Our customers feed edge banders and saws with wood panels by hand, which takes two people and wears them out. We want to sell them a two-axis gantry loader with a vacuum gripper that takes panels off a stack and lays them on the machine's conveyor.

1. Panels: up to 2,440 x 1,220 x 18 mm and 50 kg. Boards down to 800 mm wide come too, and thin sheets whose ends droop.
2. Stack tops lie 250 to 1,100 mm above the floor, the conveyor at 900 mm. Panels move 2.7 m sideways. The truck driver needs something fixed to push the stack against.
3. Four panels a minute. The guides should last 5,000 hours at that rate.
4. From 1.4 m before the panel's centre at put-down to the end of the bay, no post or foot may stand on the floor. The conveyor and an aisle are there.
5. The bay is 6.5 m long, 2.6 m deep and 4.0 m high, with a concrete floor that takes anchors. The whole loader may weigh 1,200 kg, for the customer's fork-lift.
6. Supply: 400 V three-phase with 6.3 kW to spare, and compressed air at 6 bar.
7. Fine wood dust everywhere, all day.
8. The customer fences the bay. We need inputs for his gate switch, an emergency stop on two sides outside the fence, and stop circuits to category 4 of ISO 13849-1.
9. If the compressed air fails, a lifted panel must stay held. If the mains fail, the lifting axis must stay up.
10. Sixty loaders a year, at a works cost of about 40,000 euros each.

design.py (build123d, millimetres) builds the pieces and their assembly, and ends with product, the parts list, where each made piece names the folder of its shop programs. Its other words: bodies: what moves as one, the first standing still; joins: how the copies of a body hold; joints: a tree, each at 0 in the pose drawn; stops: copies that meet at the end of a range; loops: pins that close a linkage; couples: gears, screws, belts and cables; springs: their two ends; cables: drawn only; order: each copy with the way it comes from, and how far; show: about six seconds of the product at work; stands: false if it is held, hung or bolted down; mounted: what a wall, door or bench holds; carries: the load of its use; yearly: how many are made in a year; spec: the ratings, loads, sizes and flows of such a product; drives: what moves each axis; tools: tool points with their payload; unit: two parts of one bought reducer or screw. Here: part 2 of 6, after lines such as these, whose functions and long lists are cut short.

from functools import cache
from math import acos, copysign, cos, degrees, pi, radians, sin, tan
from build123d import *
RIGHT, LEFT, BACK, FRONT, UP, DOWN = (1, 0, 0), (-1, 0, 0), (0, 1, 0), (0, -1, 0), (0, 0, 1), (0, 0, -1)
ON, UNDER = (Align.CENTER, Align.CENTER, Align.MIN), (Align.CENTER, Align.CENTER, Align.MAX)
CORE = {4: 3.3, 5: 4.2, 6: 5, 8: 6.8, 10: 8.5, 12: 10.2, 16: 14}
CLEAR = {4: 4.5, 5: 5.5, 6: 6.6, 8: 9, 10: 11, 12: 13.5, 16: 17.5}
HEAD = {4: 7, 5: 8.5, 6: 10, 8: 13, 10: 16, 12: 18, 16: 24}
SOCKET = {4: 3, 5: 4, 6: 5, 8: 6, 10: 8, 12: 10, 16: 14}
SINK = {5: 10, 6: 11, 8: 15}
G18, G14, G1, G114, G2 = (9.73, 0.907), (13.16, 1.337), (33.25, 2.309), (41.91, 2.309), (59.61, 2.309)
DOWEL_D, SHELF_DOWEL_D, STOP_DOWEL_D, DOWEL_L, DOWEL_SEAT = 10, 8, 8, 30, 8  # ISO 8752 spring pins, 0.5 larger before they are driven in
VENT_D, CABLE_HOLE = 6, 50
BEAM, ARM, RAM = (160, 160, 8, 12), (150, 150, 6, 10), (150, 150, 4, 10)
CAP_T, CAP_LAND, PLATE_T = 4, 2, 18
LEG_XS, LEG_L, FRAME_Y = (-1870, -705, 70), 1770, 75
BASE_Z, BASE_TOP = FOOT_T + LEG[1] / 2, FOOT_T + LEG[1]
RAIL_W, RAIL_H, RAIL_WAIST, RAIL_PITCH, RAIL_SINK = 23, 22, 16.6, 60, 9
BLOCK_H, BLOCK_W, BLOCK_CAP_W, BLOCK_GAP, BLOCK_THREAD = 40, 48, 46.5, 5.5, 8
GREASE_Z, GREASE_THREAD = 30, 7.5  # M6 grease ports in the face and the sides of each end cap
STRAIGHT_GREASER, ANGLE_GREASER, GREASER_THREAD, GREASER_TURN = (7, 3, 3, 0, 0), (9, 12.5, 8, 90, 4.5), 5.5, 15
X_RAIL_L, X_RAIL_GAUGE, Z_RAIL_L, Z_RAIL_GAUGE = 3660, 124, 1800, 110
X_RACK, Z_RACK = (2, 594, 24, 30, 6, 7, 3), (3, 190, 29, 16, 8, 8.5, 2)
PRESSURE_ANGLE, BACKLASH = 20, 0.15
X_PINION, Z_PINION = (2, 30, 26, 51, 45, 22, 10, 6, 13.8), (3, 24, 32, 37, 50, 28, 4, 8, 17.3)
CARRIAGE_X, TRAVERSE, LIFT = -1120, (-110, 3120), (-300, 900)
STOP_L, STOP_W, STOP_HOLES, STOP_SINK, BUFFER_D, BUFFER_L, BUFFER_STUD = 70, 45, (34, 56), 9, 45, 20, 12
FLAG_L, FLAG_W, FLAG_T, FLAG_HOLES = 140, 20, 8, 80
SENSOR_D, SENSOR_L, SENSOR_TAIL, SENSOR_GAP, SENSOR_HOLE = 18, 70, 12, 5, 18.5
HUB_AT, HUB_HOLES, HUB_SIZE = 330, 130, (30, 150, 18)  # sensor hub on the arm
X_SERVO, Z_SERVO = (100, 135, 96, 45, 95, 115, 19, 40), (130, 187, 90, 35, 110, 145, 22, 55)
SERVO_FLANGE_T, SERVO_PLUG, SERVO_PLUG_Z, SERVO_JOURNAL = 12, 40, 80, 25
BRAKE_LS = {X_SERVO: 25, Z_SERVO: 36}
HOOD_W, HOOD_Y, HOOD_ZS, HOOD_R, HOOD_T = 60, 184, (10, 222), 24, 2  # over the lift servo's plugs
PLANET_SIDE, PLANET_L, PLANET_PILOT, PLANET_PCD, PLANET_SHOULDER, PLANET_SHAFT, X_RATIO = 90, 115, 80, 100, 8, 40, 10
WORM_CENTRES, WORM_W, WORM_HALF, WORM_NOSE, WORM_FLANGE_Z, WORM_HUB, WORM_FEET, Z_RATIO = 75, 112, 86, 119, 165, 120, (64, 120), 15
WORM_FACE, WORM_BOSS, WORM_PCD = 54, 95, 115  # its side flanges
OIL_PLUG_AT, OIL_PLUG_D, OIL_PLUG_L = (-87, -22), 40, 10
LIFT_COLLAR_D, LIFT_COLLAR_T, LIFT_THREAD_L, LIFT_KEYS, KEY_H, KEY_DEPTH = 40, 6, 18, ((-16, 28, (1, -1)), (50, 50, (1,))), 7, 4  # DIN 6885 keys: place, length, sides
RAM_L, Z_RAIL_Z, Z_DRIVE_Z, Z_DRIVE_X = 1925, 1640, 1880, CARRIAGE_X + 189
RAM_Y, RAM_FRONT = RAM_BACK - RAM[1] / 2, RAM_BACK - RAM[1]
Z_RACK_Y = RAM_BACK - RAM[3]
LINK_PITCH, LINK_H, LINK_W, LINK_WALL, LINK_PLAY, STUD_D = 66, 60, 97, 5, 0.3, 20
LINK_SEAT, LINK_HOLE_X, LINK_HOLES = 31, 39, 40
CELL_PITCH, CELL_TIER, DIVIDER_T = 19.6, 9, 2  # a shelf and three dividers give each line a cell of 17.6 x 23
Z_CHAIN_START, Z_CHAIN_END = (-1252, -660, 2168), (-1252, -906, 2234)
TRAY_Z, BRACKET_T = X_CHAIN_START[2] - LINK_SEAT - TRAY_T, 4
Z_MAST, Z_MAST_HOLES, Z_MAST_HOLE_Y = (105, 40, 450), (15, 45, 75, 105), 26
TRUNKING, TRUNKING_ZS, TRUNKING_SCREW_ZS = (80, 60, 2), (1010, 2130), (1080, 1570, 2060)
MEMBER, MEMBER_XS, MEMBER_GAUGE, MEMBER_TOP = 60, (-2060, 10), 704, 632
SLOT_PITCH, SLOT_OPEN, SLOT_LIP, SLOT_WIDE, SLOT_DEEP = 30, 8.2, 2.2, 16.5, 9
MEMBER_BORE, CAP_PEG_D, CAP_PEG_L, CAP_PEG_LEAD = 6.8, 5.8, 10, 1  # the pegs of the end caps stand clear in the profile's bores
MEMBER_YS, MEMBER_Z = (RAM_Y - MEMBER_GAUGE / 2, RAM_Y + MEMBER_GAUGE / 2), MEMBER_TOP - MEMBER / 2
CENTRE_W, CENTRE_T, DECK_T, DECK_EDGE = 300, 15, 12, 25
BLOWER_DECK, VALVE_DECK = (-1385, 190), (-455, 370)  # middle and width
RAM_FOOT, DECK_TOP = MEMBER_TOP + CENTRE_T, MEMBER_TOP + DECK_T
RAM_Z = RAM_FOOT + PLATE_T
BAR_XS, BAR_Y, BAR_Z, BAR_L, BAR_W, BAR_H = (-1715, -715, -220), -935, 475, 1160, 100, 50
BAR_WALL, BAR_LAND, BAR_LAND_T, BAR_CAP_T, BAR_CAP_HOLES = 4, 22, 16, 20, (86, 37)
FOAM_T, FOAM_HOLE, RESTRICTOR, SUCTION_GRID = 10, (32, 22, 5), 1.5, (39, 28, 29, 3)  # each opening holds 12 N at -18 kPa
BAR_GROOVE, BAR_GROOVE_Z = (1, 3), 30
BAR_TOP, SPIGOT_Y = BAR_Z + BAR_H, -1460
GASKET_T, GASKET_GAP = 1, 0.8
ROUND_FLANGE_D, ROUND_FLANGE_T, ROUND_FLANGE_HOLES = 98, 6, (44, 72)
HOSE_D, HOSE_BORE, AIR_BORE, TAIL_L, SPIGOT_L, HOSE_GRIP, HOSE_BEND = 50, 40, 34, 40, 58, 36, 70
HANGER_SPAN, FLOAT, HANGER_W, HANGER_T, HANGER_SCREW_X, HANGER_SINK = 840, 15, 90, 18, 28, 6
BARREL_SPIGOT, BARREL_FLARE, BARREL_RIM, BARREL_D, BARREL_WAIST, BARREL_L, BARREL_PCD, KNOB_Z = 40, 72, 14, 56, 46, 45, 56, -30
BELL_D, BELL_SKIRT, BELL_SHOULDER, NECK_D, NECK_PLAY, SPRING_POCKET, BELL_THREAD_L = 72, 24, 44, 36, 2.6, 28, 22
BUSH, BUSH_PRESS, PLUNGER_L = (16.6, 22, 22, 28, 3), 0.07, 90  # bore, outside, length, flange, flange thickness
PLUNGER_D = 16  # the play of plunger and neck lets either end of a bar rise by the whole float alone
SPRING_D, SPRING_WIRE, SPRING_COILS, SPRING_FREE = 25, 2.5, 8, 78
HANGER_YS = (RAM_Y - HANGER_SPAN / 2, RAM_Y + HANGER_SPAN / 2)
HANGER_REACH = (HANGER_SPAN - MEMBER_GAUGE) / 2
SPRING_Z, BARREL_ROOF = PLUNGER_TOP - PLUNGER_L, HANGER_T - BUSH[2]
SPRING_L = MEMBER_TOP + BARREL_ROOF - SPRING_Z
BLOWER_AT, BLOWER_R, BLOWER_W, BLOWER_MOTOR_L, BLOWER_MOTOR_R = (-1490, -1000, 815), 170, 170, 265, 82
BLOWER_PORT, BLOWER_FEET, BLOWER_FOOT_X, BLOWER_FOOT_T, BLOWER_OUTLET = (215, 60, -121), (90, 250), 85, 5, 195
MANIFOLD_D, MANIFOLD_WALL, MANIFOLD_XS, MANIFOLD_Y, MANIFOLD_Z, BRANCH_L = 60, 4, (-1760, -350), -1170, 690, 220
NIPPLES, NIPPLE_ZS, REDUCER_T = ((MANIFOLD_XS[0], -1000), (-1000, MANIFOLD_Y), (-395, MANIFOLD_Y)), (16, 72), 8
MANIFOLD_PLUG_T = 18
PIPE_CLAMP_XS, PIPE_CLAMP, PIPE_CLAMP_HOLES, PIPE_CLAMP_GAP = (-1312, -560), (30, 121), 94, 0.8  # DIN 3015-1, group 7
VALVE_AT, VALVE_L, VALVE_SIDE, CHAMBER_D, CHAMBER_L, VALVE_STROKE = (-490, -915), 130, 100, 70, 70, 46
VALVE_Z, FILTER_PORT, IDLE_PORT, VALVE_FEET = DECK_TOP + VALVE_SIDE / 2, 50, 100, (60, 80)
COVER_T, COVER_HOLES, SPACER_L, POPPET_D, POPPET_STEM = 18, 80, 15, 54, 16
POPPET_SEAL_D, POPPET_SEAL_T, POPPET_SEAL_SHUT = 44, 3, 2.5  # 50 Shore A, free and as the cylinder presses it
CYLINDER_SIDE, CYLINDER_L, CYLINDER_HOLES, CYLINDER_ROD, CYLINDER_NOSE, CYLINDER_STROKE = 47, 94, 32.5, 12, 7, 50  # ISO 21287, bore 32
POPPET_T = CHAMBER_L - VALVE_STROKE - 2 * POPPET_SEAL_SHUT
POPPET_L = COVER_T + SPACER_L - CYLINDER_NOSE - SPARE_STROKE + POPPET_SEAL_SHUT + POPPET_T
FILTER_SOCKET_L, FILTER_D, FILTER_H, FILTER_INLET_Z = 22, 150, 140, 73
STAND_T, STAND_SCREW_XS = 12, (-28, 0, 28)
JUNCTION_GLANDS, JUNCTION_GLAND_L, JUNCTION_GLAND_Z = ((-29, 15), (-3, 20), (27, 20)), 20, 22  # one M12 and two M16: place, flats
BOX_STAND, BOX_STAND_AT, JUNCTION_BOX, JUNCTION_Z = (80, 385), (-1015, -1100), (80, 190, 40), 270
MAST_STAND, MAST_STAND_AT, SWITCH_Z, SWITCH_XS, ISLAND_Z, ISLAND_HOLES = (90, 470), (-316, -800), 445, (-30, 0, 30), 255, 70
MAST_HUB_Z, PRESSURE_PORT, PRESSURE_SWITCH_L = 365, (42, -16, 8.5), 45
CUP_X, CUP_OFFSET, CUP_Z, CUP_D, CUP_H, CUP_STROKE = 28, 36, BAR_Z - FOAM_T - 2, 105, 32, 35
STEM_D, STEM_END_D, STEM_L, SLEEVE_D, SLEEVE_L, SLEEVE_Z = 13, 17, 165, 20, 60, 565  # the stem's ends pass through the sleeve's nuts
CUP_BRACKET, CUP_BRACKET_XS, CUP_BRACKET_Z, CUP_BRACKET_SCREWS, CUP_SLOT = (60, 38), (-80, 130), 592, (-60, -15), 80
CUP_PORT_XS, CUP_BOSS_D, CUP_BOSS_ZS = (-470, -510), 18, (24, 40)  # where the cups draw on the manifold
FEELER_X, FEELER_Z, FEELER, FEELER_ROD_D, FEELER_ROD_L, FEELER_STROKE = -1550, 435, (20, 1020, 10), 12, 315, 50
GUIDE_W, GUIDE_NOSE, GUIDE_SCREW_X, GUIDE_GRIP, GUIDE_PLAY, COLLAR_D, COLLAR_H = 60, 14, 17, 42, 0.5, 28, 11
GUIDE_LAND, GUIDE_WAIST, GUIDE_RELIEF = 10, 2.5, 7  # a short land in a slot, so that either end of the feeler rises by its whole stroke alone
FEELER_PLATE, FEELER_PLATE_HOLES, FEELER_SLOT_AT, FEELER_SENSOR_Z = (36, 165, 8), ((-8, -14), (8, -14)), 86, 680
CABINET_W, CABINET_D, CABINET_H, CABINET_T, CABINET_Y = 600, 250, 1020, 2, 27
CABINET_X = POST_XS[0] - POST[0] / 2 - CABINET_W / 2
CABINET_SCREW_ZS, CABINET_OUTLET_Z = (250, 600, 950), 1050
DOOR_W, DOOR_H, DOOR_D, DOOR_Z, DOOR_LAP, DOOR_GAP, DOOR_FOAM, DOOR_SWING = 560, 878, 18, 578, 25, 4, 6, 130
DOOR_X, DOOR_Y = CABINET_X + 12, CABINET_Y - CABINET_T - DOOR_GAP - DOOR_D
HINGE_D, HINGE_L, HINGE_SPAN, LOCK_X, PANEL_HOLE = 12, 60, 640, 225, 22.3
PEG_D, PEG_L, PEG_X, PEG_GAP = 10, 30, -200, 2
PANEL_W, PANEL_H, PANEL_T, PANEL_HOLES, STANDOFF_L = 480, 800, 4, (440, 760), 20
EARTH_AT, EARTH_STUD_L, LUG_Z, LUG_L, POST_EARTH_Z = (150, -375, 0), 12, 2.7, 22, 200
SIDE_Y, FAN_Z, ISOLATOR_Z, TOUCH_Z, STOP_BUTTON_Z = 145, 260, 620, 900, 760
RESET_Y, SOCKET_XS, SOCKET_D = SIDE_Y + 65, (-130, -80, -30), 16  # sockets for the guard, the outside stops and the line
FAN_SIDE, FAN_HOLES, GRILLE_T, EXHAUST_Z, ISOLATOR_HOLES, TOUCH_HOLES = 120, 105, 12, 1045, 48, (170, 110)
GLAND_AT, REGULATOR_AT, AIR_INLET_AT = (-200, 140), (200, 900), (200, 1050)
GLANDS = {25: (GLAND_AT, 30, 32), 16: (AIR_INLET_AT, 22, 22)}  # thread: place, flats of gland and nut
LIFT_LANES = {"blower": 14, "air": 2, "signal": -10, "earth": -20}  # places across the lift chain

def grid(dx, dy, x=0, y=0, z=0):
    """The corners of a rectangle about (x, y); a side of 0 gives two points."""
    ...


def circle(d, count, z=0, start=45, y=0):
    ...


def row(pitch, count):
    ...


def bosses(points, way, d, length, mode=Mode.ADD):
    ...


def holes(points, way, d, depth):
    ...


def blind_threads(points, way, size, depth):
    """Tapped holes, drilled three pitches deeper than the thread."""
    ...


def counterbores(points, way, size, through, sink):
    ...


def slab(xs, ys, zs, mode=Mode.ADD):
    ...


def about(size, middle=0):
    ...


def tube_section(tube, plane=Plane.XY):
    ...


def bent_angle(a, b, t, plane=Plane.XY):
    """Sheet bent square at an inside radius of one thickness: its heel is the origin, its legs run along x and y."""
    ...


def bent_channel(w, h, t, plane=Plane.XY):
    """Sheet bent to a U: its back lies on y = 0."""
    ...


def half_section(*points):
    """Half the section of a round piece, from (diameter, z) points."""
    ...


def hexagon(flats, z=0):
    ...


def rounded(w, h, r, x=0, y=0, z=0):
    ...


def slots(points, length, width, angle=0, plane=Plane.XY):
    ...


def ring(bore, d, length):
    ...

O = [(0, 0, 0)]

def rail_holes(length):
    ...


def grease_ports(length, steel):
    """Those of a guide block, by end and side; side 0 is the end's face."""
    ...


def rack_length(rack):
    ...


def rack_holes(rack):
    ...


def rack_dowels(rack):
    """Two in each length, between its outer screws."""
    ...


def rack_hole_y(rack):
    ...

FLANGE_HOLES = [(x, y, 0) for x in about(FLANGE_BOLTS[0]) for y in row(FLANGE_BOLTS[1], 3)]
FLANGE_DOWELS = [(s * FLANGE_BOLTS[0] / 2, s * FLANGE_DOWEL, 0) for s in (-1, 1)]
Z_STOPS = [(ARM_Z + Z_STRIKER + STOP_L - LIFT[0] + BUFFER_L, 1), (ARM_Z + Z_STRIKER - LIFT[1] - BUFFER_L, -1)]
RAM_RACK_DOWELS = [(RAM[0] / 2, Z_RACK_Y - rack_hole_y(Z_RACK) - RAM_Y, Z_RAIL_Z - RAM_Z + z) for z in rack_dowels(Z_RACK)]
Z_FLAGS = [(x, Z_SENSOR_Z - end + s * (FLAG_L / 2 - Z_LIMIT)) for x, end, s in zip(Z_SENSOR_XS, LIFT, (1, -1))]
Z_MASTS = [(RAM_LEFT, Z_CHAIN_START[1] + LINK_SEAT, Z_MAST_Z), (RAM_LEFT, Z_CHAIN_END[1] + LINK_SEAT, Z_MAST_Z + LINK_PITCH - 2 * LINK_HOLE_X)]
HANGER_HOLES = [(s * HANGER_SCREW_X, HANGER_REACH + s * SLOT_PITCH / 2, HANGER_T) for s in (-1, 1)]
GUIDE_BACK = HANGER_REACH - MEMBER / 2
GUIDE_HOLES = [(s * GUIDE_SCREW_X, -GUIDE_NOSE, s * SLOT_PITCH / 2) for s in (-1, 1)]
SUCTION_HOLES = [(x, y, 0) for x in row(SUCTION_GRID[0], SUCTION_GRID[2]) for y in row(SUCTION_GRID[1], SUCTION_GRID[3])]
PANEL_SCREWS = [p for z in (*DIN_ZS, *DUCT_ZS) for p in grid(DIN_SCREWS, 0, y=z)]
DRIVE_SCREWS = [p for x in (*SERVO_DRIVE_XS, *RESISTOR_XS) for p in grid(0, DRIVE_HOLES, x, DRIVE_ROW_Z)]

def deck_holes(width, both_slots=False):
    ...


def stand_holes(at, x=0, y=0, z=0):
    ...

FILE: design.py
def make_ram():
    half, wall, middle = RAM[0] / 2, RAM[2], Z_RAIL_Z - RAM_Z
    with BuildPart() as ram:
        extrude(tube_section(RAM), RAM_L)
        holes([(x, half, middle + z) for x in about(Z_RAIL_GAUGE) for z in rail_holes(Z_RAIL_L)], FRONT, 6, wall)
        holes([(half, Z_RACK_Y - rack_hole_y(Z_RACK) - RAM_Y, middle + z) for z in rack_holes(Z_RACK)], LEFT, Z_RACK[4], wall)
        holes(RAM_RACK_DOWELS, LEFT, Z_RACK[4], wall)
        holes([(0, half, z + s * h - RAM_Z) for z, s in Z_STOPS for h in STOP_HOLES], FRONT, 8, wall)
        holes([(x - CARRIAGE_X, -half, h - RAM_Z) for x, z in Z_FLAGS for h in about(FLAG_HOLES, z)], BACK, 4, wall)
        holes([(-half, Z_MASTS[1][1] + Z_MAST_HOLE_Y - RAM_Y, Z_MASTS[1][2] + z - RAM_Z) for z in Z_MAST_HOLES], RIGHT, 4, wall)
        holes([(-half, Z_CHAIN_END[1] - RAM_Y, z - RAM_Z) for z in TRUNKING_SCREW_ZS], RIGHT, 4, wall)
    return ram.part


# ---------------------------------------------------------------- gripper

def make_gripper_member():
    face = MEMBER / 2
    side = [(SLOT_OPEN / 2, face), (SLOT_OPEN / 2, face - SLOT_LIP), (SLOT_WIDE / 2, face - SLOT_LIP), (SLOT_WIDE / 2, face - 5), (SLOT_WIDE / 2 - 4, face - SLOT_DEEP)]
    arm = [(4.5, 27.5), (4.5, 24), (9.5, 19), (9.5, 0)]
    with BuildPart() as member:
        with BuildSketch(Plane.YZ):
            RectangleRounded(MEMBER, MEMBER, 2)
            with PolarLocations(0, 4):
                Polygon(*arm[::-1], *[(-x, y) for x, y in arm], align=None, mode=Mode.SUBTRACT)
                with GridLocations(SLOT_PITCH, 0, 2, 1):
                    Polygon(*side[::-1], *[(-x, y) for x, y in side], align=None, mode=Mode.SUBTRACT)
            with GridLocations(SLOT_PITCH, SLOT_PITCH, 2, 2):
                Circle(MEMBER_BORE / 2, mode=Mode.SUBTRACT)
        extrude(amount=MEMBER_XS[1] - MEMBER_XS[0])
    return member.part


def deck(width, t, windows, both_slots=False):
    """A plate across both members; a window is its middle and length along y."""
    with BuildPart() as plate:
        extrude(rounded(width, MEMBER_GAUGE + MEMBER, 8), t)
        for y, length in windows:
            extrude(rounded(width - 110, length, 20, y=y), t, mode=Mode.SUBTRACT)
        holes(deck_holes(width, both_slots), UP, CLEAR[6], t)
    return plate.part


def make_centre_plate():
    with BuildPart() as plate:
        add(deck(CENTRE_W, CENTRE_T, [], True))
        holes([(y, x, 0) for x, y, _ in FLANGE_HOLES], UP, CLEAR[12], CENTRE_T)
        holes([(-y, x, 0) for x, y, _ in FLANGE_DOWELS], UP, DOWEL_D, CENTRE_T)
        holes(stand_holes(BOX_STAND_AT, CARRIAGE_X, RAM_Y), UP, CLEAR[6], CENTRE_T)
    return plate.part


def make_blower_deck():
    x, width = BLOWER_DECK
    with BuildPart() as plate:
        add(deck(width, DECK_T, [(185, 220)]))
        holes(grid(*BLOWER_FEET, BLOWER_AT[0] + BLOWER_FOOT_X - x, BLOWER_AT[1] - RAM_Y), UP, 8, DECK_T)
        holes(grid(0, PIPE_CLAMP_HOLES, PIPE_CLAMP_XS[0] - x, MANIFOLD_Y - RAM_Y), UP, 6, DECK_T)
    return plate.part


def make_valve_deck():
    x, width = VALVE_DECK
    with BuildPart() as plate:
        add(deck(width, DECK_T, [(220, 170), (-138, 120)]))
        holes(grid(*VALVE_FEET, VALVE_AT[0] - VALVE_L / 2 - x, VALVE_AT[1] - RAM_Y), UP, CLEAR[8], DECK_T)
        holes(grid(0, PIPE_CLAMP_HOLES, PIPE_CLAMP_XS[1] - x, MANIFOLD_Y - RAM_Y), UP, 6, DECK_T)
        holes(stand_holes(MAST_STAND_AT, x, RAM_Y), UP, CLEAR[6], DECK_T)
    return plate.part


def make_vacuum_bar():
    """An extruded chamber."""
    with BuildPart() as bar:
        with BuildSketch(Plane.YZ) as section:
            with Locations((0, BAR_H / 2)):
                Rectangle(BAR_W, BAR_H)
                Rectangle(BAR_W - 2 * BAR_WALL, BAR_H - 2 * BAR_WALL, mode=Mode.SUBTRACT)
            with Locations(*grid(BAR_W - BAR_LAND, 0, y=BAR_H - BAR_LAND_T / 2)):
                Rectangle(BAR_LAND, BAR_LAND_T)  # lands for the hangers' and the caps' screws
            with Locations(*grid(BAR_W - 13, 0, y=6)):
                Rectangle(13, 12)
            fillet(section.vertices(), 2)
            with Locations(*grid(BAR_W - BAR_GROOVE[0], 0, y=BAR_GROOVE_Z)):
                Rectangle(*BAR_GROOVE, mode=Mode.SUBTRACT)
        extrude(amount=BAR_L / 2, both=True)
        holes(SUCTION_HOLES, UP, RESTRICTOR, BAR_WALL)
        holes([(SPIGOT_Y - BAR_Y, 0, BAR_H)], DOWN, AIR_BORE, BAR_WALL)
        blind_threads([p for y in (SPIGOT_Y, *HANGER_YS) for p in grid(*ROUND_FLANGE_HOLES, y - BAR_Y, 0, BAR_H)], DOWN, 5, 11.5)
        for s in (-1, 1):
            blind_threads([(s * BAR_L / 2, y, z) for y, z, _ in grid(*BAR_CAP_HOLES, y=BAR_H / 2)], (-s, 0, 0), 5, 13)
    return bar.part


def make_foam_pad():
    with BuildPart() as pad:
        extrude(rounded(BAR_L, BAR_W, 2), FOAM_T)
        with BuildSketch():
            with Locations(*SUCTION_HOLES):
                RectangleRounded(*FOAM_HOLE)
        extrude(amount=FOAM_T, mode=Mode.SUBTRACT)
    return pad.part


def make_bar_end_cap():
    with BuildPart() as cap:
        extrude(rounded(BAR_W, BAR_H, 2), BAR_CAP_T)
        counterbores(grid(*BAR_CAP_HOLES, z=BAR_CAP_T), DOWN, 5, BAR_CAP_T, 6)
    return cap.part


def make_bar_port_cap():
    """Leads the bar's vacuum to a G1/8 port for its switch."""
    with BuildPart() as cap:
        add(make_bar_end_cap())
        holes([(0, BAR_H / 2, BAR_CAP_T / 2)], FRONT, G18[0], 8)
        holes([(0, BAR_H / 2, BAR_CAP_T / 2)], FRONT, 8.8, BAR_H / 2 + 4)
        holes(O, UP, 4.5, BAR_CAP_T / 2)
    return cap.part


def make_cap_gasket():
    with BuildPart() as gasket:
        extrude(rounded(BAR_W, BAR_H, 2), GASKET_T)
        extrude(rounded(BAR_W - 2 * BAR_LAND, BAR_H / 2, 3), GASKET_T, mode=Mode.SUBTRACT)
        holes(grid(*BAR_CAP_HOLES), UP, CLEAR[5], GASKET_T)
    return gasket.part


def make_flange_gasket():
    with BuildPart() as gasket:
        add(ring(AIR_BORE, ROUND_FLANGE_D, GASKET_T))
        holes(grid(*ROUND_FLANGE_HOLES), UP, CLEAR[5], GASKET_T)
    return gasket.part


def flanged(bore, *upper):
    """A turned piece on the round four-screw flange; upper runs from the flange's top round to the bore."""
    d, t = ROUND_FLANGE_D, ROUND_FLANGE_T
    with BuildPart() as part:
        revolve(half_section((bore, 0), (d, 0), (d, t - 0.5), (d - 1, t), *upper), Axis.Z)
        holes(grid(*ROUND_FLANGE_HOLES), UP, CLEAR[5], t)
    return part.part


def hose_tail(z0, z1):
    return (HOSE_BORE, z0), (HOSE_BORE, z1 - 4), (HOSE_BORE - 3, z1), (AIR_BORE, z1)


def make_hose_spigot():
    return flanged(AIR_BORE, *hose_tail(ROUND_FLANGE_T, SPIGOT_L))


def make_filter_socket():
    """Threaded G1 1/4 for the filter."""
    return flanged(G114[0], (56, ROUND_FLANGE_T), (56, FILTER_SOCKET_L - 1), (54, FILTER_SOCKET_L), (G114[0], FILTER_SOCKET_L))


def make_hanger_bell():
    shoulder, seat_z = MEMBER_TOP - BARREL_L - FLOAT - BAR_TOP, SPRING_Z - BAR_TOP
    top = MEMBER_TOP + BARREL_ROOF - FLOAT - 1 - BAR_TOP
    with BuildPart() as bell:
        add(flanged(CORE[12], (BELL_D, ROUND_FLANGE_T), (BELL_D, BELL_SKIRT), (BELL_SHOULDER, BELL_SKIRT), (BELL_SHOULDER, shoulder), (NECK_D, shoulder),
                    (NECK_D, top - 1), (NECK_D - 2, top), (SPRING_POCKET, top), (SPRING_POCKET, seat_z), (CORE[12], seat_z)))
        with BuildSketch(Plane.XZ):
            with BuildLine():
                dome = TangentArc((BELL_D / 2, BELL_SKIRT), (BELL_SHOULDER / 2, shoulder), tangent=(0, 1))
                Polyline(dome @ 1, (BELL_SHOULDER / 2, BELL_SKIRT), dome @ 0)
            make_face()
        revolve(axis=Axis.Z)
        holes([(0, 0, seat_z)], DOWN, 12, BELL_THREAD_L)
    return bell.part


def make_hanger_barrel():
    spigot, room = BARREL_SPIGOT - 0.05, NECK_D + NECK_PLAY
    with BuildPart() as barrel:
        revolve(half_section((room + 1, -BARREL_L), (BARREL_WAIST, -BARREL_L), (BARREL_D, -38), (BARREL_D, -22), (BARREL_FLARE, -BARREL_RIM), (BARREL_FLARE, 0),
                             (spigot, 0), (spigot, HANGER_T - 1), (spigot - 2, HANGER_T), (BUSH[1] + 1, HANGER_T), (BUSH[1], HANGER_T - 0.5),
                             (BUSH[1], BARREL_ROOF), (room, BARREL_ROOF), (room, 0.5 - BARREL_L)), Axis.Z)
        blind_threads(circle(BARREL_PCD, 3, start=30), DOWN, 5, 10)
        holes([(BARREL_D / 2, 0, KNOB_Z)], LEFT, 8, BARREL_D / 4)
    return barrel.part


def make_hanger_bush():
    bore, seat_d, length, flange, t = BUSH
    d, top = seat_d + BUSH_PRESS, t + length
    with BuildPart() as bush:
        revolve(half_section((bore, 0), (flange, 0), (flange, t), (d, t), (d, top - 1), (d - 0.6, top), (bore, top)), Axis.Z)
    return bush.part


def make_hanger_plate():
    with BuildPart() as plate:
        with BuildSketch() as outline:
            Circle(HANGER_W / 2)
            Rectangle(HANGER_W, HANGER_REACH + MEMBER / 2, align=(Align.CENTER, Align.MIN))
            fillet(outline.vertices().group_by(Axis.Y)[-1], 6)
        extrude(amount=HANGER_T)
        holes(O, UP, BARREL_SPIGOT, HANGER_T)
        counterbores(circle(BARREL_PCD, 3, HANGER_T, 30), DOWN, 5, HANGER_T, HANGER_SINK)
        counterbores(HANGER_HOLES, DOWN, 6, HANGER_T, HANGER_SINK)
    return plate.part


def make_hanger_spring():
    return ring(SPRING_D - 2 * SPRING_WIRE, SPRING_D, SPRING_L)


def manifold_tube(length, mitre, ports):
    """Along x, mitred at x = 0."""
    with BuildPart() as tube:
        bosses([(-MANIFOLD_D, 0, 0)], RIGHT, MANIFOLD_D, length + MANIFOLD_D)
        holes([(-MANIFOLD_D, 0, 0)], RIGHT, MANIFOLD_D - 2 * MANIFOLD_WALL, length + MANIFOLD_D)
        split(bisect_by=Plane(origin=(0, 0, 0), z_dir=(1, -mitre, 0)))
        holes([(x, 0, 0) for x in ports], UP, HOSE_BORE, MANIFOLD_D)
    return tube.part


def make_manifold_pipe():
    with BuildPart() as pipe:
        add(manifold_tube(MANIFOLD_XS[1] - MANIFOLD_XS[0], 1, [x - MANIFOLD_XS[0] for x, _ in NIPPLES[1:]]))
        holes([(x - MANIFOLD_XS[0], 0, 0) for x in CUP_PORT_XS], UP, CUP_BOSS_D, MANIFOLD_D)
    return pipe.part


def make_manifold_branch():
    return manifold_tube(BRANCH_L, -1, [NIPPLES[0][1] - MANIFOLD_Y])


def make_manifold_nipple():
    return ring(AIR_BORE, HOSE_BORE, NIPPLE_ZS[1] - NIPPLE_ZS[0])


def make_cup_boss():
    """Threaded G1/8 for a cup's tube, whose air so passes the filter."""
    return ring(G18[0], CUP_BOSS_D, CUP_BOSS_ZS[1] - CUP_BOSS_ZS[0])


def make_manifold_plug():
    """Threaded G1 for the relief valve, whose air so passes the filter."""
    return ring(G1[0], MANIFOLD_D - 2 * CAP_LAND, MANIFOLD_PLUG_T)


def make_manifold_outlet():
    with BuildPart() as outlet:
        revolve(half_section((AIR_BORE, 0), (MANIFOLD_D, 0), (MANIFOLD_D, REDUCER_T - 1), (MANIFOLD_D - 2, REDUCER_T), *hose_tail(REDUCER_T, REDUCER_T + TAIL_L)), Axis.Z)
    return outlet.part


def make_valve_body():
    """The filter opens into the chamber from above."""
    half = VALVE_SIDE / 2
    with BuildPart() as body:
        Box(VALVE_SIDE, VALVE_SIDE, VALVE_L, align=UNDER)
        holes(O, DOWN, CHAMBER_D, CHAMBER_L)
        holes(O, DOWN, AIR_BORE, VALVE_L)
        holes([(0, half, -FILTER_PORT)], FRONT, AIR_BORE, half)
        holes([(half, 0, -IDLE_PORT)], LEFT, 31, half)
        holes([(half, 0, -IDLE_PORT)], LEFT, G1[0], 20)  # G1 for the idle valve
        blind_threads(grid(COVER_HOLES, COVER_HOLES), DOWN, 6, 16)
        blind_threads(grid(*ROUND_FLANGE_HOLES, z=-VALVE_L), UP, 5, 12)
        blind_threads([(y, half, x) for x, y, _ in grid(*ROUND_FLANGE_HOLES, -FILTER_PORT)], FRONT, 5, 12)
        blind_threads([(y, -half, x) for x, y, _ in grid(*VALVE_FEET, -VALVE_L / 2)], BACK, 8, 16)
    return body.part


def make_valve_cover():
    """Its bore is the vent, and its inner face the second seat."""
    with BuildPart() as cover:
        extrude(rounded(VALVE_SIDE, VALVE_SIDE, 3), COVER_T)
        holes(O, UP, AIR_BORE, COVER_T)
        holes(grid(COVER_HOLES, COVER_HOLES), UP, CLEAR[6], COVER_T)
        blind_threads(grid(CYLINDER_HOLES, CYLINDER_HOLES, z=COVER_T), DOWN, 5, 12.5)
    return cover.part


def make_poppet():
    with BuildPart() as poppet:
        revolve(half_section((CLEAR[8], 0), (POPPET_D - 1, 0), (POPPET_D, 0.5), (POPPET_D, POPPET_T - 0.5), (POPPET_D - 1, POPPET_T), (POPPET_STEM, POPPET_T),
                             (POPPET_STEM, POPPET_L - 1), (POPPET_STEM - 2, POPPET_L), (CLEAR[8], POPPET_L)), Axis.Z)
    return poppet.part


def make_poppet_seal():
    return ring(POPPET_STEM + 6, POPPET_SEAL_D, POPPET_SEAL_T)


def stand(width, height, screws):
    """A plate that stands on its edge, screwed from under its deck."""
    with BuildPart() as part:
        slab(about(width), (0, height), (-STAND_T, 0))
        fillet(part.edges().filter_by(Axis.Z).group_by(Axis.Y)[-1], 5)
        holes([(x, y, 0) for x, y in screws], DOWN, 4, STAND_T)
        blind_threads([(x, 0, -STAND_T / 2) for x in STAND_SCREW_XS], BACK, 6, 15)
    return part.part


JUNCTION_SCREWS = [(0, z) for z in about(JUNCTION_BOX[1] + JUNCTION_GLAND_L + 16, JUNCTION_Z - JUNCTION_GLAND_L / 2)]
MAST_SCREWS = [(x, SWITCH_Z + 18) for x in SWITCH_XS] + [(x, ISLAND_Z) for x in about(ISLAND_HOLES)]
MAST_HUB_SCREWS = [(0, z) for z in about(HUB_HOLES, MAST_HUB_Z)]


def make_box_stand():
    return stand(*BOX_STAND, JUNCTION_SCREWS)


def make_valve_mast():
    return stand(*MAST_STAND, MAST_SCREWS + MAST_HUB_SCREWS)

def make_cup_bracket():
    x0, x1 = CUP_BRACKET_XS
    with BuildPart() as bracket:
        extrude(bent_angle(*CUP_BRACKET, BRACKET_T, Plane.YZ), x1 - x0)
        holes([(x - x0, 0, MEMBER_Z + SLOT_PITCH / 2 - CUP_BRACKET_Z) for x in CUP_BRACKET_SCREWS], BACK, CLEAR[6], BRACKET_T)
        extrude(slots([(CUP_X + CUP_SLOT / 2 - x0, CUP_OFFSET)], CUP_SLOT, SLEEVE_D + 0.5), BRACKET_T, mode=Mode.SUBTRACT)
    return bracket.part


def make_feeler_guide():
    with BuildPart() as guide:
        extrude(rounded(GUIDE_W, GUIDE_BACK + GUIDE_NOSE, 2, y=(GUIDE_BACK - GUIDE_NOSE) / 2), MEMBER / 2, both=True)
        extrude(slots(O, GUIDE_WAIST, FEELER_ROD_D + GUIDE_PLAY, 90), GUIDE_LAND / 2, both=True, mode=Mode.SUBTRACT)
        for s in (-1, 1):
            extrude(slots(O, GUIDE_RELIEF, FEELER_ROD_D + GUIDE_PLAY, 90, Plane.XY.offset(s * GUIDE_LAND / 2)), s * MEMBER, mode=Mode.SUBTRACT)
        counterbores(GUIDE_HOLES, BACK, 6, GUIDE_BACK + GUIDE_NOSE, GUIDE_BACK + GUIDE_NOSE - GUIDE_GRIP)
        blind_threads([(GUIDE_W / 2, y, z) for y, z in FEELER_PLATE_HOLES], LEFT, 5, 15)
    return guide.part


def make_feeler_rod():
    with BuildPart() as rod:
        Cylinder(FEELER_ROD_D / 2, FEELER_ROD_L, align=ON)
        blind_threads(O, UP, 6, 14)
    return rod.part


def make_feeler_bar():
    with BuildPart() as bar:
        Box(*FEELER, align=ON)
        counterbores(grid(0, HANGER_SPAN), UP, 6, FEELER[2], 6)
    return bar.part


def make_feeler_plate():
    w, h, t = FEELER_PLATE
    with BuildPart() as plate:
        extrude(rounded(w, h, 8, y=h / 2 - 24), t)
        holes([(x, y, 0) for x, y in FEELER_PLATE_HOLES], UP, CLEAR[5], t)
        extrude(slots([(0, FEELER_SLOT_AT)], 60, SENSOR_HOLE, 90), t, mode=Mode.SUBTRACT)
    return plate.part


# ---------------------------------------------------------------- cabinet

SHELL_Z = BASE_TOP + CABINET_T


def make_cabinet_shell():
    """Back and sides; its origin is the middle of the back's lower edge, and the sides run toward -y."""
    t, half, back = CABINET_T, CABINET_W / 2, CABINET_Y + CABINET_D

    def side(points):
        return [(-half, SIDE_Y + y - back, z - SHELL_Z) for y, z, _ in points]

    def louvres(x, z, plane):
        return slots([(x, z - SHELL_Z + dz) for dz in row(10, 9)], 76, 6, plane=plane)

    def rear(points):
        return [(p[0], 0, p[1] - SHELL_Z) for p in points]

    with BuildPart() as shell:
        extrude(bent_channel(CABINET_W, CABINET_D, t, Plane(origin=(0, 0, 0), x_dir=LEFT, z_dir=UP)), CABINET_H - 2 * t)
        holes([(half, FRAME_Y - back, CABINET_OUTLET_Z - SHELL_Z)], LEFT, CABLE_HOLE, t)
        holes([(half, FRAME_Y - back, z - SHELL_Z) for z in CABINET_SCREW_ZS], LEFT, CLEAR[8], t)
        holes(side(grid(FAN_HOLES, FAN_HOLES, y=FAN_Z) + grid(ISOLATOR_HOLES, ISOLATOR_HOLES, y=ISOLATOR_Z) + grid(*TOUCH_HOLES, y=TOUCH_Z)), RIGHT, CLEAR[4], t)
        holes(side([(0, z, 0) for z in (ISOLATOR_Z, TOUCH_Z, STOP_BUTTON_Z)] + [(RESET_Y - SIDE_Y, STOP_BUTTON_Z, 0)]), RIGHT, PANEL_HOLE, t)
        holes([(half, FRAME_Y - back, POST_EARTH_Z - SHELL_Z)], LEFT, CLEAR[6], t)
        extrude(louvres(SIDE_Y - back, FAN_Z, Plane.YZ.offset(-half)), t, mode=Mode.SUBTRACT)  # air in
        extrude(louvres(0, EXHAUST_Z, Plane.XZ), t, mode=Mode.SUBTRACT)  # air out
        holes(rear(grid(FAN_HOLES, FAN_HOLES, y=EXHAUST_Z)), FRONT, CLEAR[4], t)
        holes(rear(grid(*PANEL_HOLES, DOOR_X - CABINET_X, DOOR_Z) + grid(30, 0, *REGULATOR_AT)), FRONT, CLEAR[6], t)
        holes(rear([(x, GLAND_AT[1]) for x in SOCKET_XS]), FRONT, SOCKET_D + 0.3, t)
        for size, (at, _, _) in GLANDS.items():
            holes(rear([at]), FRONT, size + 0.3, t)
    return shell.part


def make_cabinet_end():
    with BuildPart() as end:
        slab(about(CABINET_W), (-CABINET_D, 0), (0, CABINET_T))
        fillet(end.edges().filter_by(Axis.Z).group_by(Axis.Y)[-1], 2 * CABINET_T)
    return end.part


def door_opening(x=0, y=0):
    return rounded(DOOR_W - 2 * DOOR_LAP, DOOR_H - 2 * DOOR_LAP, 5, x, y)


def make_cabinet_front():
    with BuildPart() as front:
        slab(about(CABINET_W), (0, CABINET_H), (0, CABINET_T))
        extrude(door_opening(DOOR_X - CABINET_X, DOOR_Z - BASE_TOP), CABINET_T, mode=Mode.SUBTRACT)
    return front.part


def make_cabinet_door():
    t = CABINET_T
    with BuildPart() as door:
        extrude(bent_channel(DOOR_W, DOOR_D, t, Plane.XZ), DOOR_H / 2 - 2 * t, both=True)
        extrude(bent_channel(DOOR_H, DOOR_D, t, Plane.YZ), DOOR_W / 2 - 2 * t, both=True)
        with Locations(*grid(DOOR_W, DOOR_H)):
            Box(6 * t, 6 * t, DOOR_D, align=ON, mode=Mode.SUBTRACT)
        holes([(LOCK_X, 0, 0)], UP, PANEL_HOLE, t)
    return door.part


def make_door_peg():
    """Reaches under the opening's top edge, so that the shut door can't be lifted off its hinges"""
    with BuildPart() as peg:
        Cylinder(PEG_D / 2, PEG_L, align=ON)
    return peg.part


def make_door_gasket():
    with BuildPart() as gasket:
        extrude(rounded(DOOR_W + 6, DOOR_H + 16, 3, 3), DOOR_FOAM)
        extrude(door_opening(), DOOR_FOAM, mode=Mode.SUBTRACT)
    return gasket.part


def make_mounting_plate():
    with BuildPart() as plate:
        extrude(rounded(PANEL_W, PANEL_H, 5), -PANEL_T)
        holes(grid(*PANEL_HOLES), DOWN, CLEAR[6], PANEL_T)
        holes(PANEL_SCREWS + DRIVE_SCREWS, DOWN, 4, PANEL_T)
    return plate.part


# ---------------------------------------------------------------- standard parts

NUT = {4: (7, 3.2), 6: (10, 5.2), 10: (16, 8.4), 16: (24, 14.8)}  # ISO 4032: flats, height


@cache
def make_cap_screw(size, length):
    with BuildPart() as screw:
        revolve(half_section((0, -length), (size, -length), (size, 0), (HEAD[size], 0), (HEAD[size], size), (0, size)), Axis.Z)
        extrude(hexagon(SOCKET[size], size), -0.55 * size, mode=Mode.SUBTRACT)
    return screw.part


@cache
def make_button_screw(size, length):
    head, height = {4: 7.6, 5: 9.5, 6: 10.5, 8: 14}[size], 0.55 * size
    with BuildPart() as screw:
        revolve(half_section((0, -length), (size, -length), (size, 0), (head, 0), (head, 0.25 * height), (0.55 * head, height), (0, height)), Axis.Z)
        extrude(hexagon(0.63 * size, height), -0.6 * height, mode=Mode.SUBTRACT)
    return screw.part


@cache
def make_hex_bolt(size, length):
    with BuildPart() as bolt:
        extrude(hexagon(NUT[size][0]), 0.63 * size)
        Cylinder(size / 2, length, align=UNDER)
    return bolt.part


@cache
def make_nut(size, flats, height):
    with BuildPart() as nut:
        extrude(hexagon(flats), height)
        Hole(size / 2)
    return nut.part


def turned(*points):
    with BuildPart() as part:
        revolve(half_section(*points), Axis.Z)
    return part.part


def make_lock_nut():
    """ISO 7040, M12."""
    with BuildPart() as nut:
        extrude(hexagon(18), 10.8)
        revolve(half_section((0, 10.8), (17, 10.8), (17, 13), (14.4, 14.4), (0, 14.4)), Axis.Z)
        Hole(6)
    return nut.part


def make_spring_pin(d):
    with BuildPart() as pin:
        add(ring(d - 2 * {6: 1.2, 8: 1.5, 10: 2}[d], d, DOWEL_L))
        chamfer(pin.edges().filter_by(GeomType.CIRCLE).sort_by(SortBy.RADIUS)[-2:], 0.8)
        slab(about(1), (-d, 0), (0, DOWEL_L), Mode.SUBTRACT)
    return pin.part


def make_earth_stud():
    return turned((0, 0), (7.5, 0), (7.5, 1.1), (6, 1.1), (6, EARTH_STUD_L), (0, EARTH_STUD_L))


def make_key(length):
    with BuildPart() as key:
        extrude(slots(O, length - Z_PINION[7], Z_PINION[7]), KEY_H)
    return key.part


def make_slot_nut():
    with BuildPart() as nut:
        with BuildSketch(Plane.YZ):
            side = [(3.9, 1), (3.9, 0), (7.8, 0), (7.8, -2.5), (5.3, -5)]
            Polygon(*side[::-1], *[(-y, z) for y, z in side], align=None)
        extrude(amount=8, both=True)
        Hole(3)
    return nut.part


def make_shoulder_screw():
    """ISO 7379, 16 x 90, M12."""
    with BuildPart() as screw:
        d = PLUNGER_D - 0.05
        revolve(half_section((0, -PLUNGER_L - 18), (12, -PLUNGER_L - 18), (12, -PLUNGER_L), (d, -PLUNGER_L), (d, 0), (24, 0), (24, 10), (22, 11), (0, 11)), Axis.Z)
        extrude(hexagon(8, 11), -6, mode=Mode.SUBTRACT)
    return screw.part


def flanged_bush(bore, d, length, flange, t):
    return turned((bore, -length), (d, -length), (d, 0), (flange, 0), (flange, t), (bore, t))


def barbed_bush(bore):
    d = CABLE_HOLE
    return turned((bore, -14), (d - 1, -14), (d + 2, -10.5), (d + 0.6, -10.5), (d + 0.6, 0), (d + 8, 0), (d + 8, 2), (bore, 2))


def make_cable_bush():
    return barbed_bush(CABLE_HOLE - 6)


def make_blanking_plug():
    return barbed_bush(0)


def make_star_knob():
    with BuildPart() as knob:
        revolve(half_section((0, -16), (8, -16), (8, 0), (18, 0), (18, 10), (40, 13), (40, 22), (34, 25), (0, 25)), Axis.Z)
        holes(circle(46, 7), UP, 12, 25)
    return knob.part


def make_buffer():
    return turned((0, -BUFFER_STUD), (8, -BUFFER_STUD), (8, 0), (BUFFER_D, 0), (BUFFER_D, BUFFER_L - 4), (BUFFER_D - 8, BUFFER_L), (0, BUFFER_L))


# ---------------------------------------------------------------- guides, racks and chains

def rail_section(play=0):
    w, n, h = RAIL_W / 2 + play, RAIL_WAIST / 2 + play, RAIL_H
    side = [(w, 0), (w, 0.45 * h), (n, 0.58 * h), (n, 0.68 * h), (w, 0.8 * h), (w, h - 1 + play), (w - 1, h + play)]
    with BuildSketch(Plane.YZ) as section:
        Polygon(*side, *[(-y, z) for y, z in side[::-1]], align=None)
    return section.sketch


def make_rail(length):
    with BuildPart() as rail:
        extrude(rail_section(), length / 2, both=True)
        counterbores([(x, 0, RAIL_H) for x in rail_holes(length)], DOWN, 6, RAIL_H, RAIL_SINK)
    return rail.part


def make_rail_cap():
    with BuildPart() as cap:
        Cylinder(SINK[6] / 2, 2.5, align=UNDER)
    return cap.part


def make_guide_block(length, steel, screws):
    with BuildPart() as block:
        slab(about(steel), about(BLOCK_W), (BLOCK_GAP, BLOCK_H))
        slab(about(length), about(BLOCK_CAP_W), (BLOCK_GAP, BLOCK_H - 2))  # end caps with their wipers
        extrude(rail_section(0.1), length, both=True, mode=Mode.SUBTRACT)
        holes(grid(*screws, z=BLOCK_H), DOWN, 6, BLOCK_THREAD)
        with Locations(*grease_ports(length, steel).values()):
            Cylinder(3, GREASE_THREAD, align=UNDER, mode=Mode.SUBTRACT)  # the ways inside and the plugs of spare ports are left out
    return block.part


def make_grease_nipple(flats, body, z, lean, foot):
    """Its bore and ball are left out"""
    with BuildPart() as nipple:
        bosses(O, DOWN, 6, GREASER_THREAD)
        extrude(hexagon(flats).rotate(Axis.Z, 30), body)
        head = Pos(0, 0, z) * Rot(0, lean, 0) * Pos(0, 0, foot)
        revolve(head * half_section((0, 0), (6, 0), (4.9, 1.4), (4.9, 2.8), (6.5, 3.8), (6.5, 4.9), (3.2, 7.5), (0, 7.5)), Axis.Z.located(head))
    return nipple.part


def make_rack(rack):
    """A matched set of lengths, butted end to end and drawn as one"""
    module, teeth, side, _, screw, sink, _ = rack
    pitch, slope, root = pi * module, tan(radians(PRESSURE_ANGLE)), side - 2.25 * module
    tip, foot, end = pitch / 4 - module * slope, pitch / 4 + 1.25 * module * slope, rack_length(rack) / 2
    flanks = [p for x in row(-pitch, teeth) for p in ((x + foot, root), (x + tip, side), (x - tip, side), (x - foot, root))]
    with BuildPart() as bar:
        with BuildSketch():
            Polygon((-end, 0), (end, 0), (end, root), *flanks, (-end, root), align=None)
        extrude(amount=side)
        counterbores([(x, rack_hole_y(rack), side) for x in rack_holes(rack)], DOWN, screw, side, sink)
        holes([(x, rack_hole_y(rack), 0) for x in rack_dowels(rack)], UP, screw, side)
    return bar.part


@cache
def open_link():
    outer, inner, middle = LINK_W / 2 - LINK_WALL, LINK_W / 2 - 2 * LINK_WALL - LINK_PLAY, LINK_PITCH / 2
    with BuildPart() as link:
        bosses([(0, outer, 0), (LINK_PITCH, inner, 0)], BACK, LINK_H, LINK_WALL)
        slab((0, middle), (outer, LINK_W / 2), about(LINK_H))
        slab((middle, LINK_PITCH), (inner, inner + LINK_WALL), about(LINK_H))
        slab(about(4, middle), (inner, LINK_W / 2), about(LINK_H))
        holes([(0, outer, 0)], BACK, STUD_D + LINK_PLAY, LINK_WALL)
        holes([(LINK_PITCH, inner, 0)], BACK, STUD_D, LINK_WALL)
        for s in (-1, 1):
            slab(about(16, LINK_HOLE_X), (0, inner), (s * (LINK_H / 2 - 6), s * LINK_H / 2))  # cross bars
        mirror(about=Plane.XZ)
    return link.part


def make_chain_link():
    with BuildPart() as link:
        add(open_link())
        slab(about(10, LINK_HOLE_X), about(LINK_W - 3 * LINK_WALL), about(DIVIDER_T))
        for y in row(CELL_PITCH, 3):
            slab(about(10, LINK_HOLE_X), about(DIVIDER_T, y), about(LINK_H))
    return link.part


def make_chain_end():
    with BuildPart() as end:
        add(open_link())
        for s in (-1, 1):
            slab(about(16, LINK_HOLE_X), about(LINK_W - 3 * LINK_WALL), (s * (LINK_SEAT - 9), s * LINK_SEAT))
        holes(grid(0, LINK_HOLES, LINK_HOLE_X, 0, LINK_SEAT), DOWN, 6, 2 * LINK_SEAT)
    return end.part


def make_chain_stud():
    with BuildPart() as stud:
        Cylinder(STUD_D / 2, 2 * LINK_WALL + LINK_PLAY, align=UNDER)
    return stud.part


def make_trunking():
    (deep, wide, t), (z0, z1) = TRUNKING, TRUNKING_ZS
    screws = [(0, 0, z - z0) for z in TRUNKING_SCREW_ZS]
    with BuildPart() as duct:
        slab((-deep, 0), about(wide), (0, z1 - z0))
        slab((t - deep, -t), about(wide - 2 * t), (0, z1 - z0), Mode.SUBTRACT)
        holes(screws, LEFT, CLEAR[4], t)
        holes([(-deep, y, z) for _, y, z in screws], RIGHT, 16, t)  # for the driver
    return duct.part


# ---------------------------------------------------------------- drives

B6205, B6006, B6007, B6010 = (25, 52, 15), (30, 55, 13), (35, 62, 14), (50, 80, 16)
RUNNING = 0.04  # play of a shaft in a unit's bearings


@cache
def make_bearing(bore, d, width):
    a, b = bore + (d - bore) / 3, d - (d - bore) / 3
    return turned((bore, 0), (a, 0), (a, 1), (b, 1), (b, 0), (d, 0), (d, width), (b, width), (b, width - 1), (a, width - 1), (a, width), (bore, width))


def make_lip_seal(shaft, d, width):
    lip = shaft - 1
    return turned((shaft + 2, 0), (d, 0), (d, width), (d - 4, width), (d - 4, 2), (shaft + 5, 2), (lip + 3.5, width - 3), (lip + 3.5, width - 1), (lip, width - 1), (lip, width - 3))


def stator_span(servo):
    return 20, servo[1] - BRAKE_LS[servo] - B6205[2] - 4


def servo_plugs(servo):
    """Power and encoder plug: the corner of each elbow, the way that it points, and its diameter."""
    side, length, _, cap_h = servo[:4]
    way, further = (DOWN, 28) if servo == Z_SERVO else (RIGHT, 0)
    return [((0, side / 2 + SERVO_PLUG + further, SERVO_PLUG_Z), way, 30), ((0, side / 2 + SERVO_PLUG + 2 * further, length + cap_h / 2), way, 24)]


def make_servo_case(servo):
    side, length, cap_d, cap_h, pilot, pcd, _, _ = servo
    z0, z1 = stator_span(servo)
    with BuildPart() as case:
        with BuildSketch():
            Rectangle(side, side)
            Rectangle(pcd - 17, pcd - 17, rotation=45, mode=Mode.INTERSECT)
            with PolarLocations(side / 2, 4):
                with GridLocations(0, 12, 1, 3):
                    Rectangle(4, 4, mode=Mode.SUBTRACT)
        extrude(amount=length)
        extrude(rounded(side, side, 6), SERVO_FLANGE_T)
        revolve(half_section((0, length), (cap_d, length), (cap_d, length + cap_h - 3), (cap_d - 6, length + cap_h), (0, length + cap_h)), Axis.Z)
        bosses(O, DOWN, pilot, 3)
        if servo == Z_SERVO:
            for t, mode in ((0, Mode.ADD), (HOOD_T, Mode.SUBTRACT)):
                with BuildSketch(Plane.YZ) as hood:
                    with Locations((side / 2 - HOOD_T + t, HOOD_ZS[0])):
                        Rectangle(HOOD_Y - side / 2 + HOOD_T - 2 * t, HOOD_ZS[1] - HOOD_ZS[0] - t, align=Align.MIN)
                    fillet(hood.vertices().sort_by_distance((HOOD_Y, HOOD_ZS[1], 0))[0], HOOD_R - t)
                extrude(amount=HOOD_W / 2 - t, both=True, mode=mode)
        for (x, y, z), way, d in servo_plugs(servo):
            bosses([(x, 0, z)], BACK, d, y + d / 2)
            bosses([(x, y, z)], way, d - 6, SERVO_PLUG)
        holes(circle(pcd, 4), UP, CLEAR[8], SERVO_FLANGE_T)
        room, seat, gap, top = side - 16, B6205[1], SERVO_JOURNAL + 1, length + cap_h - 5
        revolve(half_section((0, -3), (gap, -3), (gap, z0 - B6205[2]), (seat, z0 - B6205[2]), (seat, z0), (room, z0), (room, z1), (seat, z1), (seat, z1 + B6205[2]),
                             (cap_d - 10, z1 + B6205[2]), (cap_d - 10, top), (0, top)), Axis.Z, mode=Mode.SUBTRACT)
    return case.part


def make_servo_stator(servo):
    z0, z1 = stator_span(servo)
    return ring(servo[0] / 2 + 1.5, servo[0] - 16, z1 - z0)


def make_servo_rotor(servo):
    side, length, _, _, _, _, d, out = servo
    (z0, z1), j = stator_span(servo), SERVO_JOURNAL - RUNNING
    with BuildPart() as rotor:
        revolve(half_section((0, -out), (d, -out), (d, 0), (j, 0), (j, z0 + 0.2), (32, z0 + 0.2), (32, z0 + 12), (side / 2, z0 + 12), (side / 2, z1 - 12), (32, z1 - 12),
                             (32, z1 - 0.2), (j, z1 - 0.2), (j, length + 8), (56, length + 8), (56, length + 10), (0, length + 10)), Axis.Z)
        slab((0, d / 2 + 2.5), about(6), (2 - out, -8))  # key
    return rotor.part


def make_encoder_board(servo):
    with BuildPart() as board:
        Cylinder(servo[2] / 2 - 5, 1.6, align=ON)
        with Locations(*grid(36, 20, z=1.6)):
            Box(12, 12, 2, align=ON)
    return board.part


def make_brake(servo):
    return ring(SERVO_JOURNAL + 0.4, servo[2] - 10, BRAKE_LS[servo])


def keyed_bore(servo, flange_z):
    d, out = servo[6:]
    holes([(0, 0, flange_z)], DOWN, d, out + 1)
    slab((0, d / 2 + 2.8), about(6), (flange_z - out - 1, flange_z), Mode.SUBTRACT)


def make_planetary_case():
    with BuildPart() as case:
        extrude(rounded(PLANET_SIDE, PLANET_SIDE, 8), 16)
        bosses([(0, 0, -5)], UP, PLANET_PILOT - 0.05, 5)
        bosses(O, UP, PLANET_SIDE - 2, PLANET_L)
        extrude(rounded(X_SERVO[0], X_SERVO[0], 6, z=PLANET_L), -36)
        revolve(half_section((0, -5), (40, -5), (40, 2), (B6205[1], 2), (B6205[1], 40), (72, 40), (72, 70), (B6006[1], 70), (B6006[1], 83), (70, 83), (70, PLANET_L - 4),
                             (X_SERVO[4] + 0.05, PLANET_L - 4), (X_SERVO[4] + 0.05, PLANET_L), (0, PLANET_L)), Axis.Z, mode=Mode.SUBTRACT)
        holes(circle(PLANET_PCD, 4), UP, 6, 13)
        holes(circle(X_SERVO[5], 4, PLANET_L), DOWN, 8, 16)
    return case.part


def make_planet_carrier():
    d, j, end = X_PINION[5] - 0.02, B6205[0] - RUNNING, -PLANET_SHOULDER - PLANET_SHAFT
    with BuildPart() as carrier:
        revolve(half_section((0, end), (d, end), (d, -PLANET_SHOULDER), (30, -PLANET_SHOULDER), (30, -5.2), (j, -5.2), (j, 40.2), (68, 40.2), (68, 48), (0, 48)), Axis.Z)
        bosses(circle(40, 3, 48), UP, 31, 20)  # planets
        slab((0, X_PINION[8] - 0.3), about(X_PINION[7]), (end + 2, end + 34))
        holes([(0, 0, end)], UP, 8, 19)
    return carrier.part


def make_sun_shaft():
    j = B6006[0] - RUNNING
    with BuildPart() as sun:
        revolve(half_section((0, 49), (8, 49), (8, 68.5), (34, 68.5), (34, 69.8), (j, 69.8), (j, 83.2), (44, 83.2), (44, PLANET_L - 6), (0, PLANET_L - 6)), Axis.Z)
        keyed_bore(X_SERVO, PLANET_L)
    return sun.part


WHEEL_BEARING_X, WHEEL_SEAL_X, WORM_BEARING_ZS, WORM_SEAL_Z = 26, 46, (-74, 62), 90


def worm_side_holes(side):
    return [(side * WORM_FACE, y, z) for y, z, _ in circle(WORM_PCD, 8, start=22.5)]


def make_worm_case():
    half, worm = WORM_W / 2, -WORM_CENTRES
    with BuildPart() as case:
        slab(about(WORM_W), (-WORM_NOSE, WORM_HALF), about(2 * WORM_HALF))
        fillet(case.edges().filter_by(Axis.X), 8)
        for s in (-1, 1):
            slab((s * (half - 7), s * half), (10 - WORM_NOSE, WORM_HALF - 10), about(2 * WORM_HALF - 24), Mode.SUBTRACT)
            bosses([(s * (half - 7), 0, 0)], (s, 0, 0), 136, WORM_FACE - half + 7)
            bosses([(s * (half - 7), 0, 0)], (s, 0, 0), WORM_BOSS, 8)
            holes(worm_side_holes(s), (-s, 0, 0), 8, 12)
            slab(about(WORM_W - 20), (-WORM_NOSE, 6 - WORM_NOSE), (s * 48, s * 76), Mode.SUBTRACT)
        bosses([(0, worm, WORM_HALF)], UP, 86, 20)
        with Locations((0, worm, WORM_HALF + 20)):
            Cone(43, 63, WORM_FLANGE_Z - WORM_HALF - 34, align=ON)
        bosses([(0, worm, WORM_FLANGE_Z)], DOWN, 166, 14)
        holes(circle(Z_SERVO[5], 4, WORM_FLANGE_Z, y=worm), DOWN, 8, 14)
        for d, x in ((130, WHEEL_BEARING_X), (B6010[1], WHEEL_BEARING_X + B6010[2]), (72, WORM_HUB / 2)):
            holes([(-x, 0, 0)], RIGHT, d, 2 * x)
        for d, z0, z1 in ((B6205[1], WORM_BEARING_ZS[0], WORM_FLANGE_Z), (B6007[1], 50, WORM_BEARING_ZS[1] + B6007[2]), (Z_SERVO[4] + 0.05, WORM_FLANGE_Z - 8, WORM_FLANGE_Z)):
            holes([(0, worm, z0)], UP, d, z1 - z0)
        holes(grid(*WORM_FEET, z=-WORM_HALF), UP, 10, 16)
        holes([(WORM_FACE, *OIL_PLUG_AT)], LEFT, OIL_PLUG_D, OIL_PLUG_L)
    return case.part


def make_oil_plug():
    with BuildPart() as plug:
        Cylinder(OIL_PLUG_D / 2, OIL_PLUG_L, align=UNDER)
        extrude(hexagon(10), -5, mode=Mode.SUBTRACT)
    return plug.part


def make_worm():
    (z0, z1), low, high = WORM_BEARING_ZS, B6205[0] - RUNNING, B6007[0] - RUNNING
    with BuildPart() as worm:
        revolve(half_section((0, z0 + 1), (low, z0 + 1), (low, z0 + 15.2), (30, z0 + 15.2), (30, -32), (38, -28), (38, 28), (30, 32), (30, z1 - 8), (42, z1 - 8),
                             (42, z1 - 0.2), (high, z1 - 0.2), (high, WORM_FLANGE_Z - 5), (0, WORM_FLANGE_Z - 5)), Axis.Z)
        keyed_bore(Z_SERVO, WORM_FLANGE_Z)
    return worm.part


def make_worm_wheel():
    j, x = B6010[0] - RUNNING, WHEEL_BEARING_X - 0.2
    side = [(Z_PINION[5], WORM_HUB / 2), (j, WORM_HUB / 2), (j, x), (58, x), (58, 15), (110, 15)]
    with BuildPart() as wheel:
        revolve(half_section(*[(d, -z) for d, z in side], *side[::-1]), Axis.Z)
        slab((0, Z_PINION[8]), about(Z_PINION[7]), about(WORM_HUB), Mode.SUBTRACT)
    return wheel.part


# ---------------------------------------------------------------- air

BLOWER_GLAND = (60, 125, Z_CHAIN_END[0] - LIFT_LANES["blower"] - BLOWER_AT[0])


def make_blower_casing():
    r, w, length, motor = BLOWER_R, BLOWER_W, BLOWER_MOTOR_L, BLOWER_MOTOR_R
    (port_l, port_x, port_y), sole = BLOWER_PORT, DECK_TOP - BLOWER_AT[2]
    with BuildPart() as casing:
        revolve(half_section((0, -w), (2 * r - 50, -w), (2 * r - 14, 8 - w), (2 * r, 26 - w), (2 * r, -26), (2 * r - 6, -26), (2 * r - 6, -22), (2 * r, -22),
                             (2 * r - 10, -8), (2 * r - 40, 0), (236, 0), (220, -14), (0, -14)), Axis.Z)
        with Locations((0, 0, -8)):
            with PolarLocations(r - 30, 36, -35, 250, endpoint=True):
                Box(40, 5, 16, align=ON)  # cooling ribs
        bosses(circle(2 * r + 4, 3, -36, 65), UP, 26, 30)  # lugs of the cover
        bosses(circle(2 * r + 4, 3, -6, 65), UP, HEAD[8], 8)  # and their screws
        holes(circle(2 * r + 4, 3, 2, 65), DOWN, SOCKET[8], 4)
        with PolarLocations(r, 1, 160):
            Box(3, 3, w, align=UNDER, mode=Mode.SUBTRACT)  # seam
        revolve(half_section((0, -14), (2 * motor - 24, -14), (2 * motor - 24, length - 80), (2 * motor, length - 80), (2 * motor, length - 22), (2 * motor - 36, length), (0, length)), Axis.Z)
        with Locations((0, 0, -14)):
            with PolarLocations(motor - 8, 24):
                Box(15, 3, length - 66, align=ON)  # fins of the motor
        slab(about(100), (motor - 16, motor + 75), (length - 100, length - 10))  # terminal box
        slab(about(106), (motor + 62, motor + 72), (length - 103, length - 7))
        bosses([BLOWER_GLAND], LEFT, 24, 10)
        bosses(grid(2 * port_x, 0, 0, port_y, -30), UP, 84, port_l + 30)  # mufflers
        bosses([(-port_x, port_y, port_l)], UP, HOSE_BORE, TAIL_L)
        slab(about(BLOWER_FEET[1] + 26), (sole, sole + BLOWER_FOOT_T), about(BLOWER_FEET[0] + 36, BLOWER_FOOT_X))
        slab(about(2 * port_x + 20), (sole, sole + 14), about(BLOWER_FEET[0] + 36, BLOWER_FOOT_X))
        bosses([(0, r - 12, -w / 2)], BACK, 70, BLOWER_OUTLET - r + 12)
        revolve(half_section((0, 10 - w), (2 * r - 50, 10 - w), (2 * r - 16, 28 - w), (2 * r - 16, -30), (B6205[1], -30), (B6205[1], 0), (130, 0), (130, 170),
                             (B6205[1], 170), (B6205[1], 190), (150, 190), (150, length - 26), (0, length - 26)), Axis.Z, mode=Mode.SUBTRACT)
        holes(circle(90, 10, length), DOWN, 18, 26)  # air for the motor's fan
        holes([(-port_x, port_y, port_l + TAIL_L)], DOWN, AIR_BORE, port_l + TAIL_L + 32)
        holes([(0, BLOWER_OUTLET, -w / 2)], FRONT, G2[0], 45)
        holes([(y, sole, x) for x, y, _ in grid(*BLOWER_FEET, BLOWER_FOOT_X)], BACK, CLEAR[8], BLOWER_FOOT_T)
    return casing.part
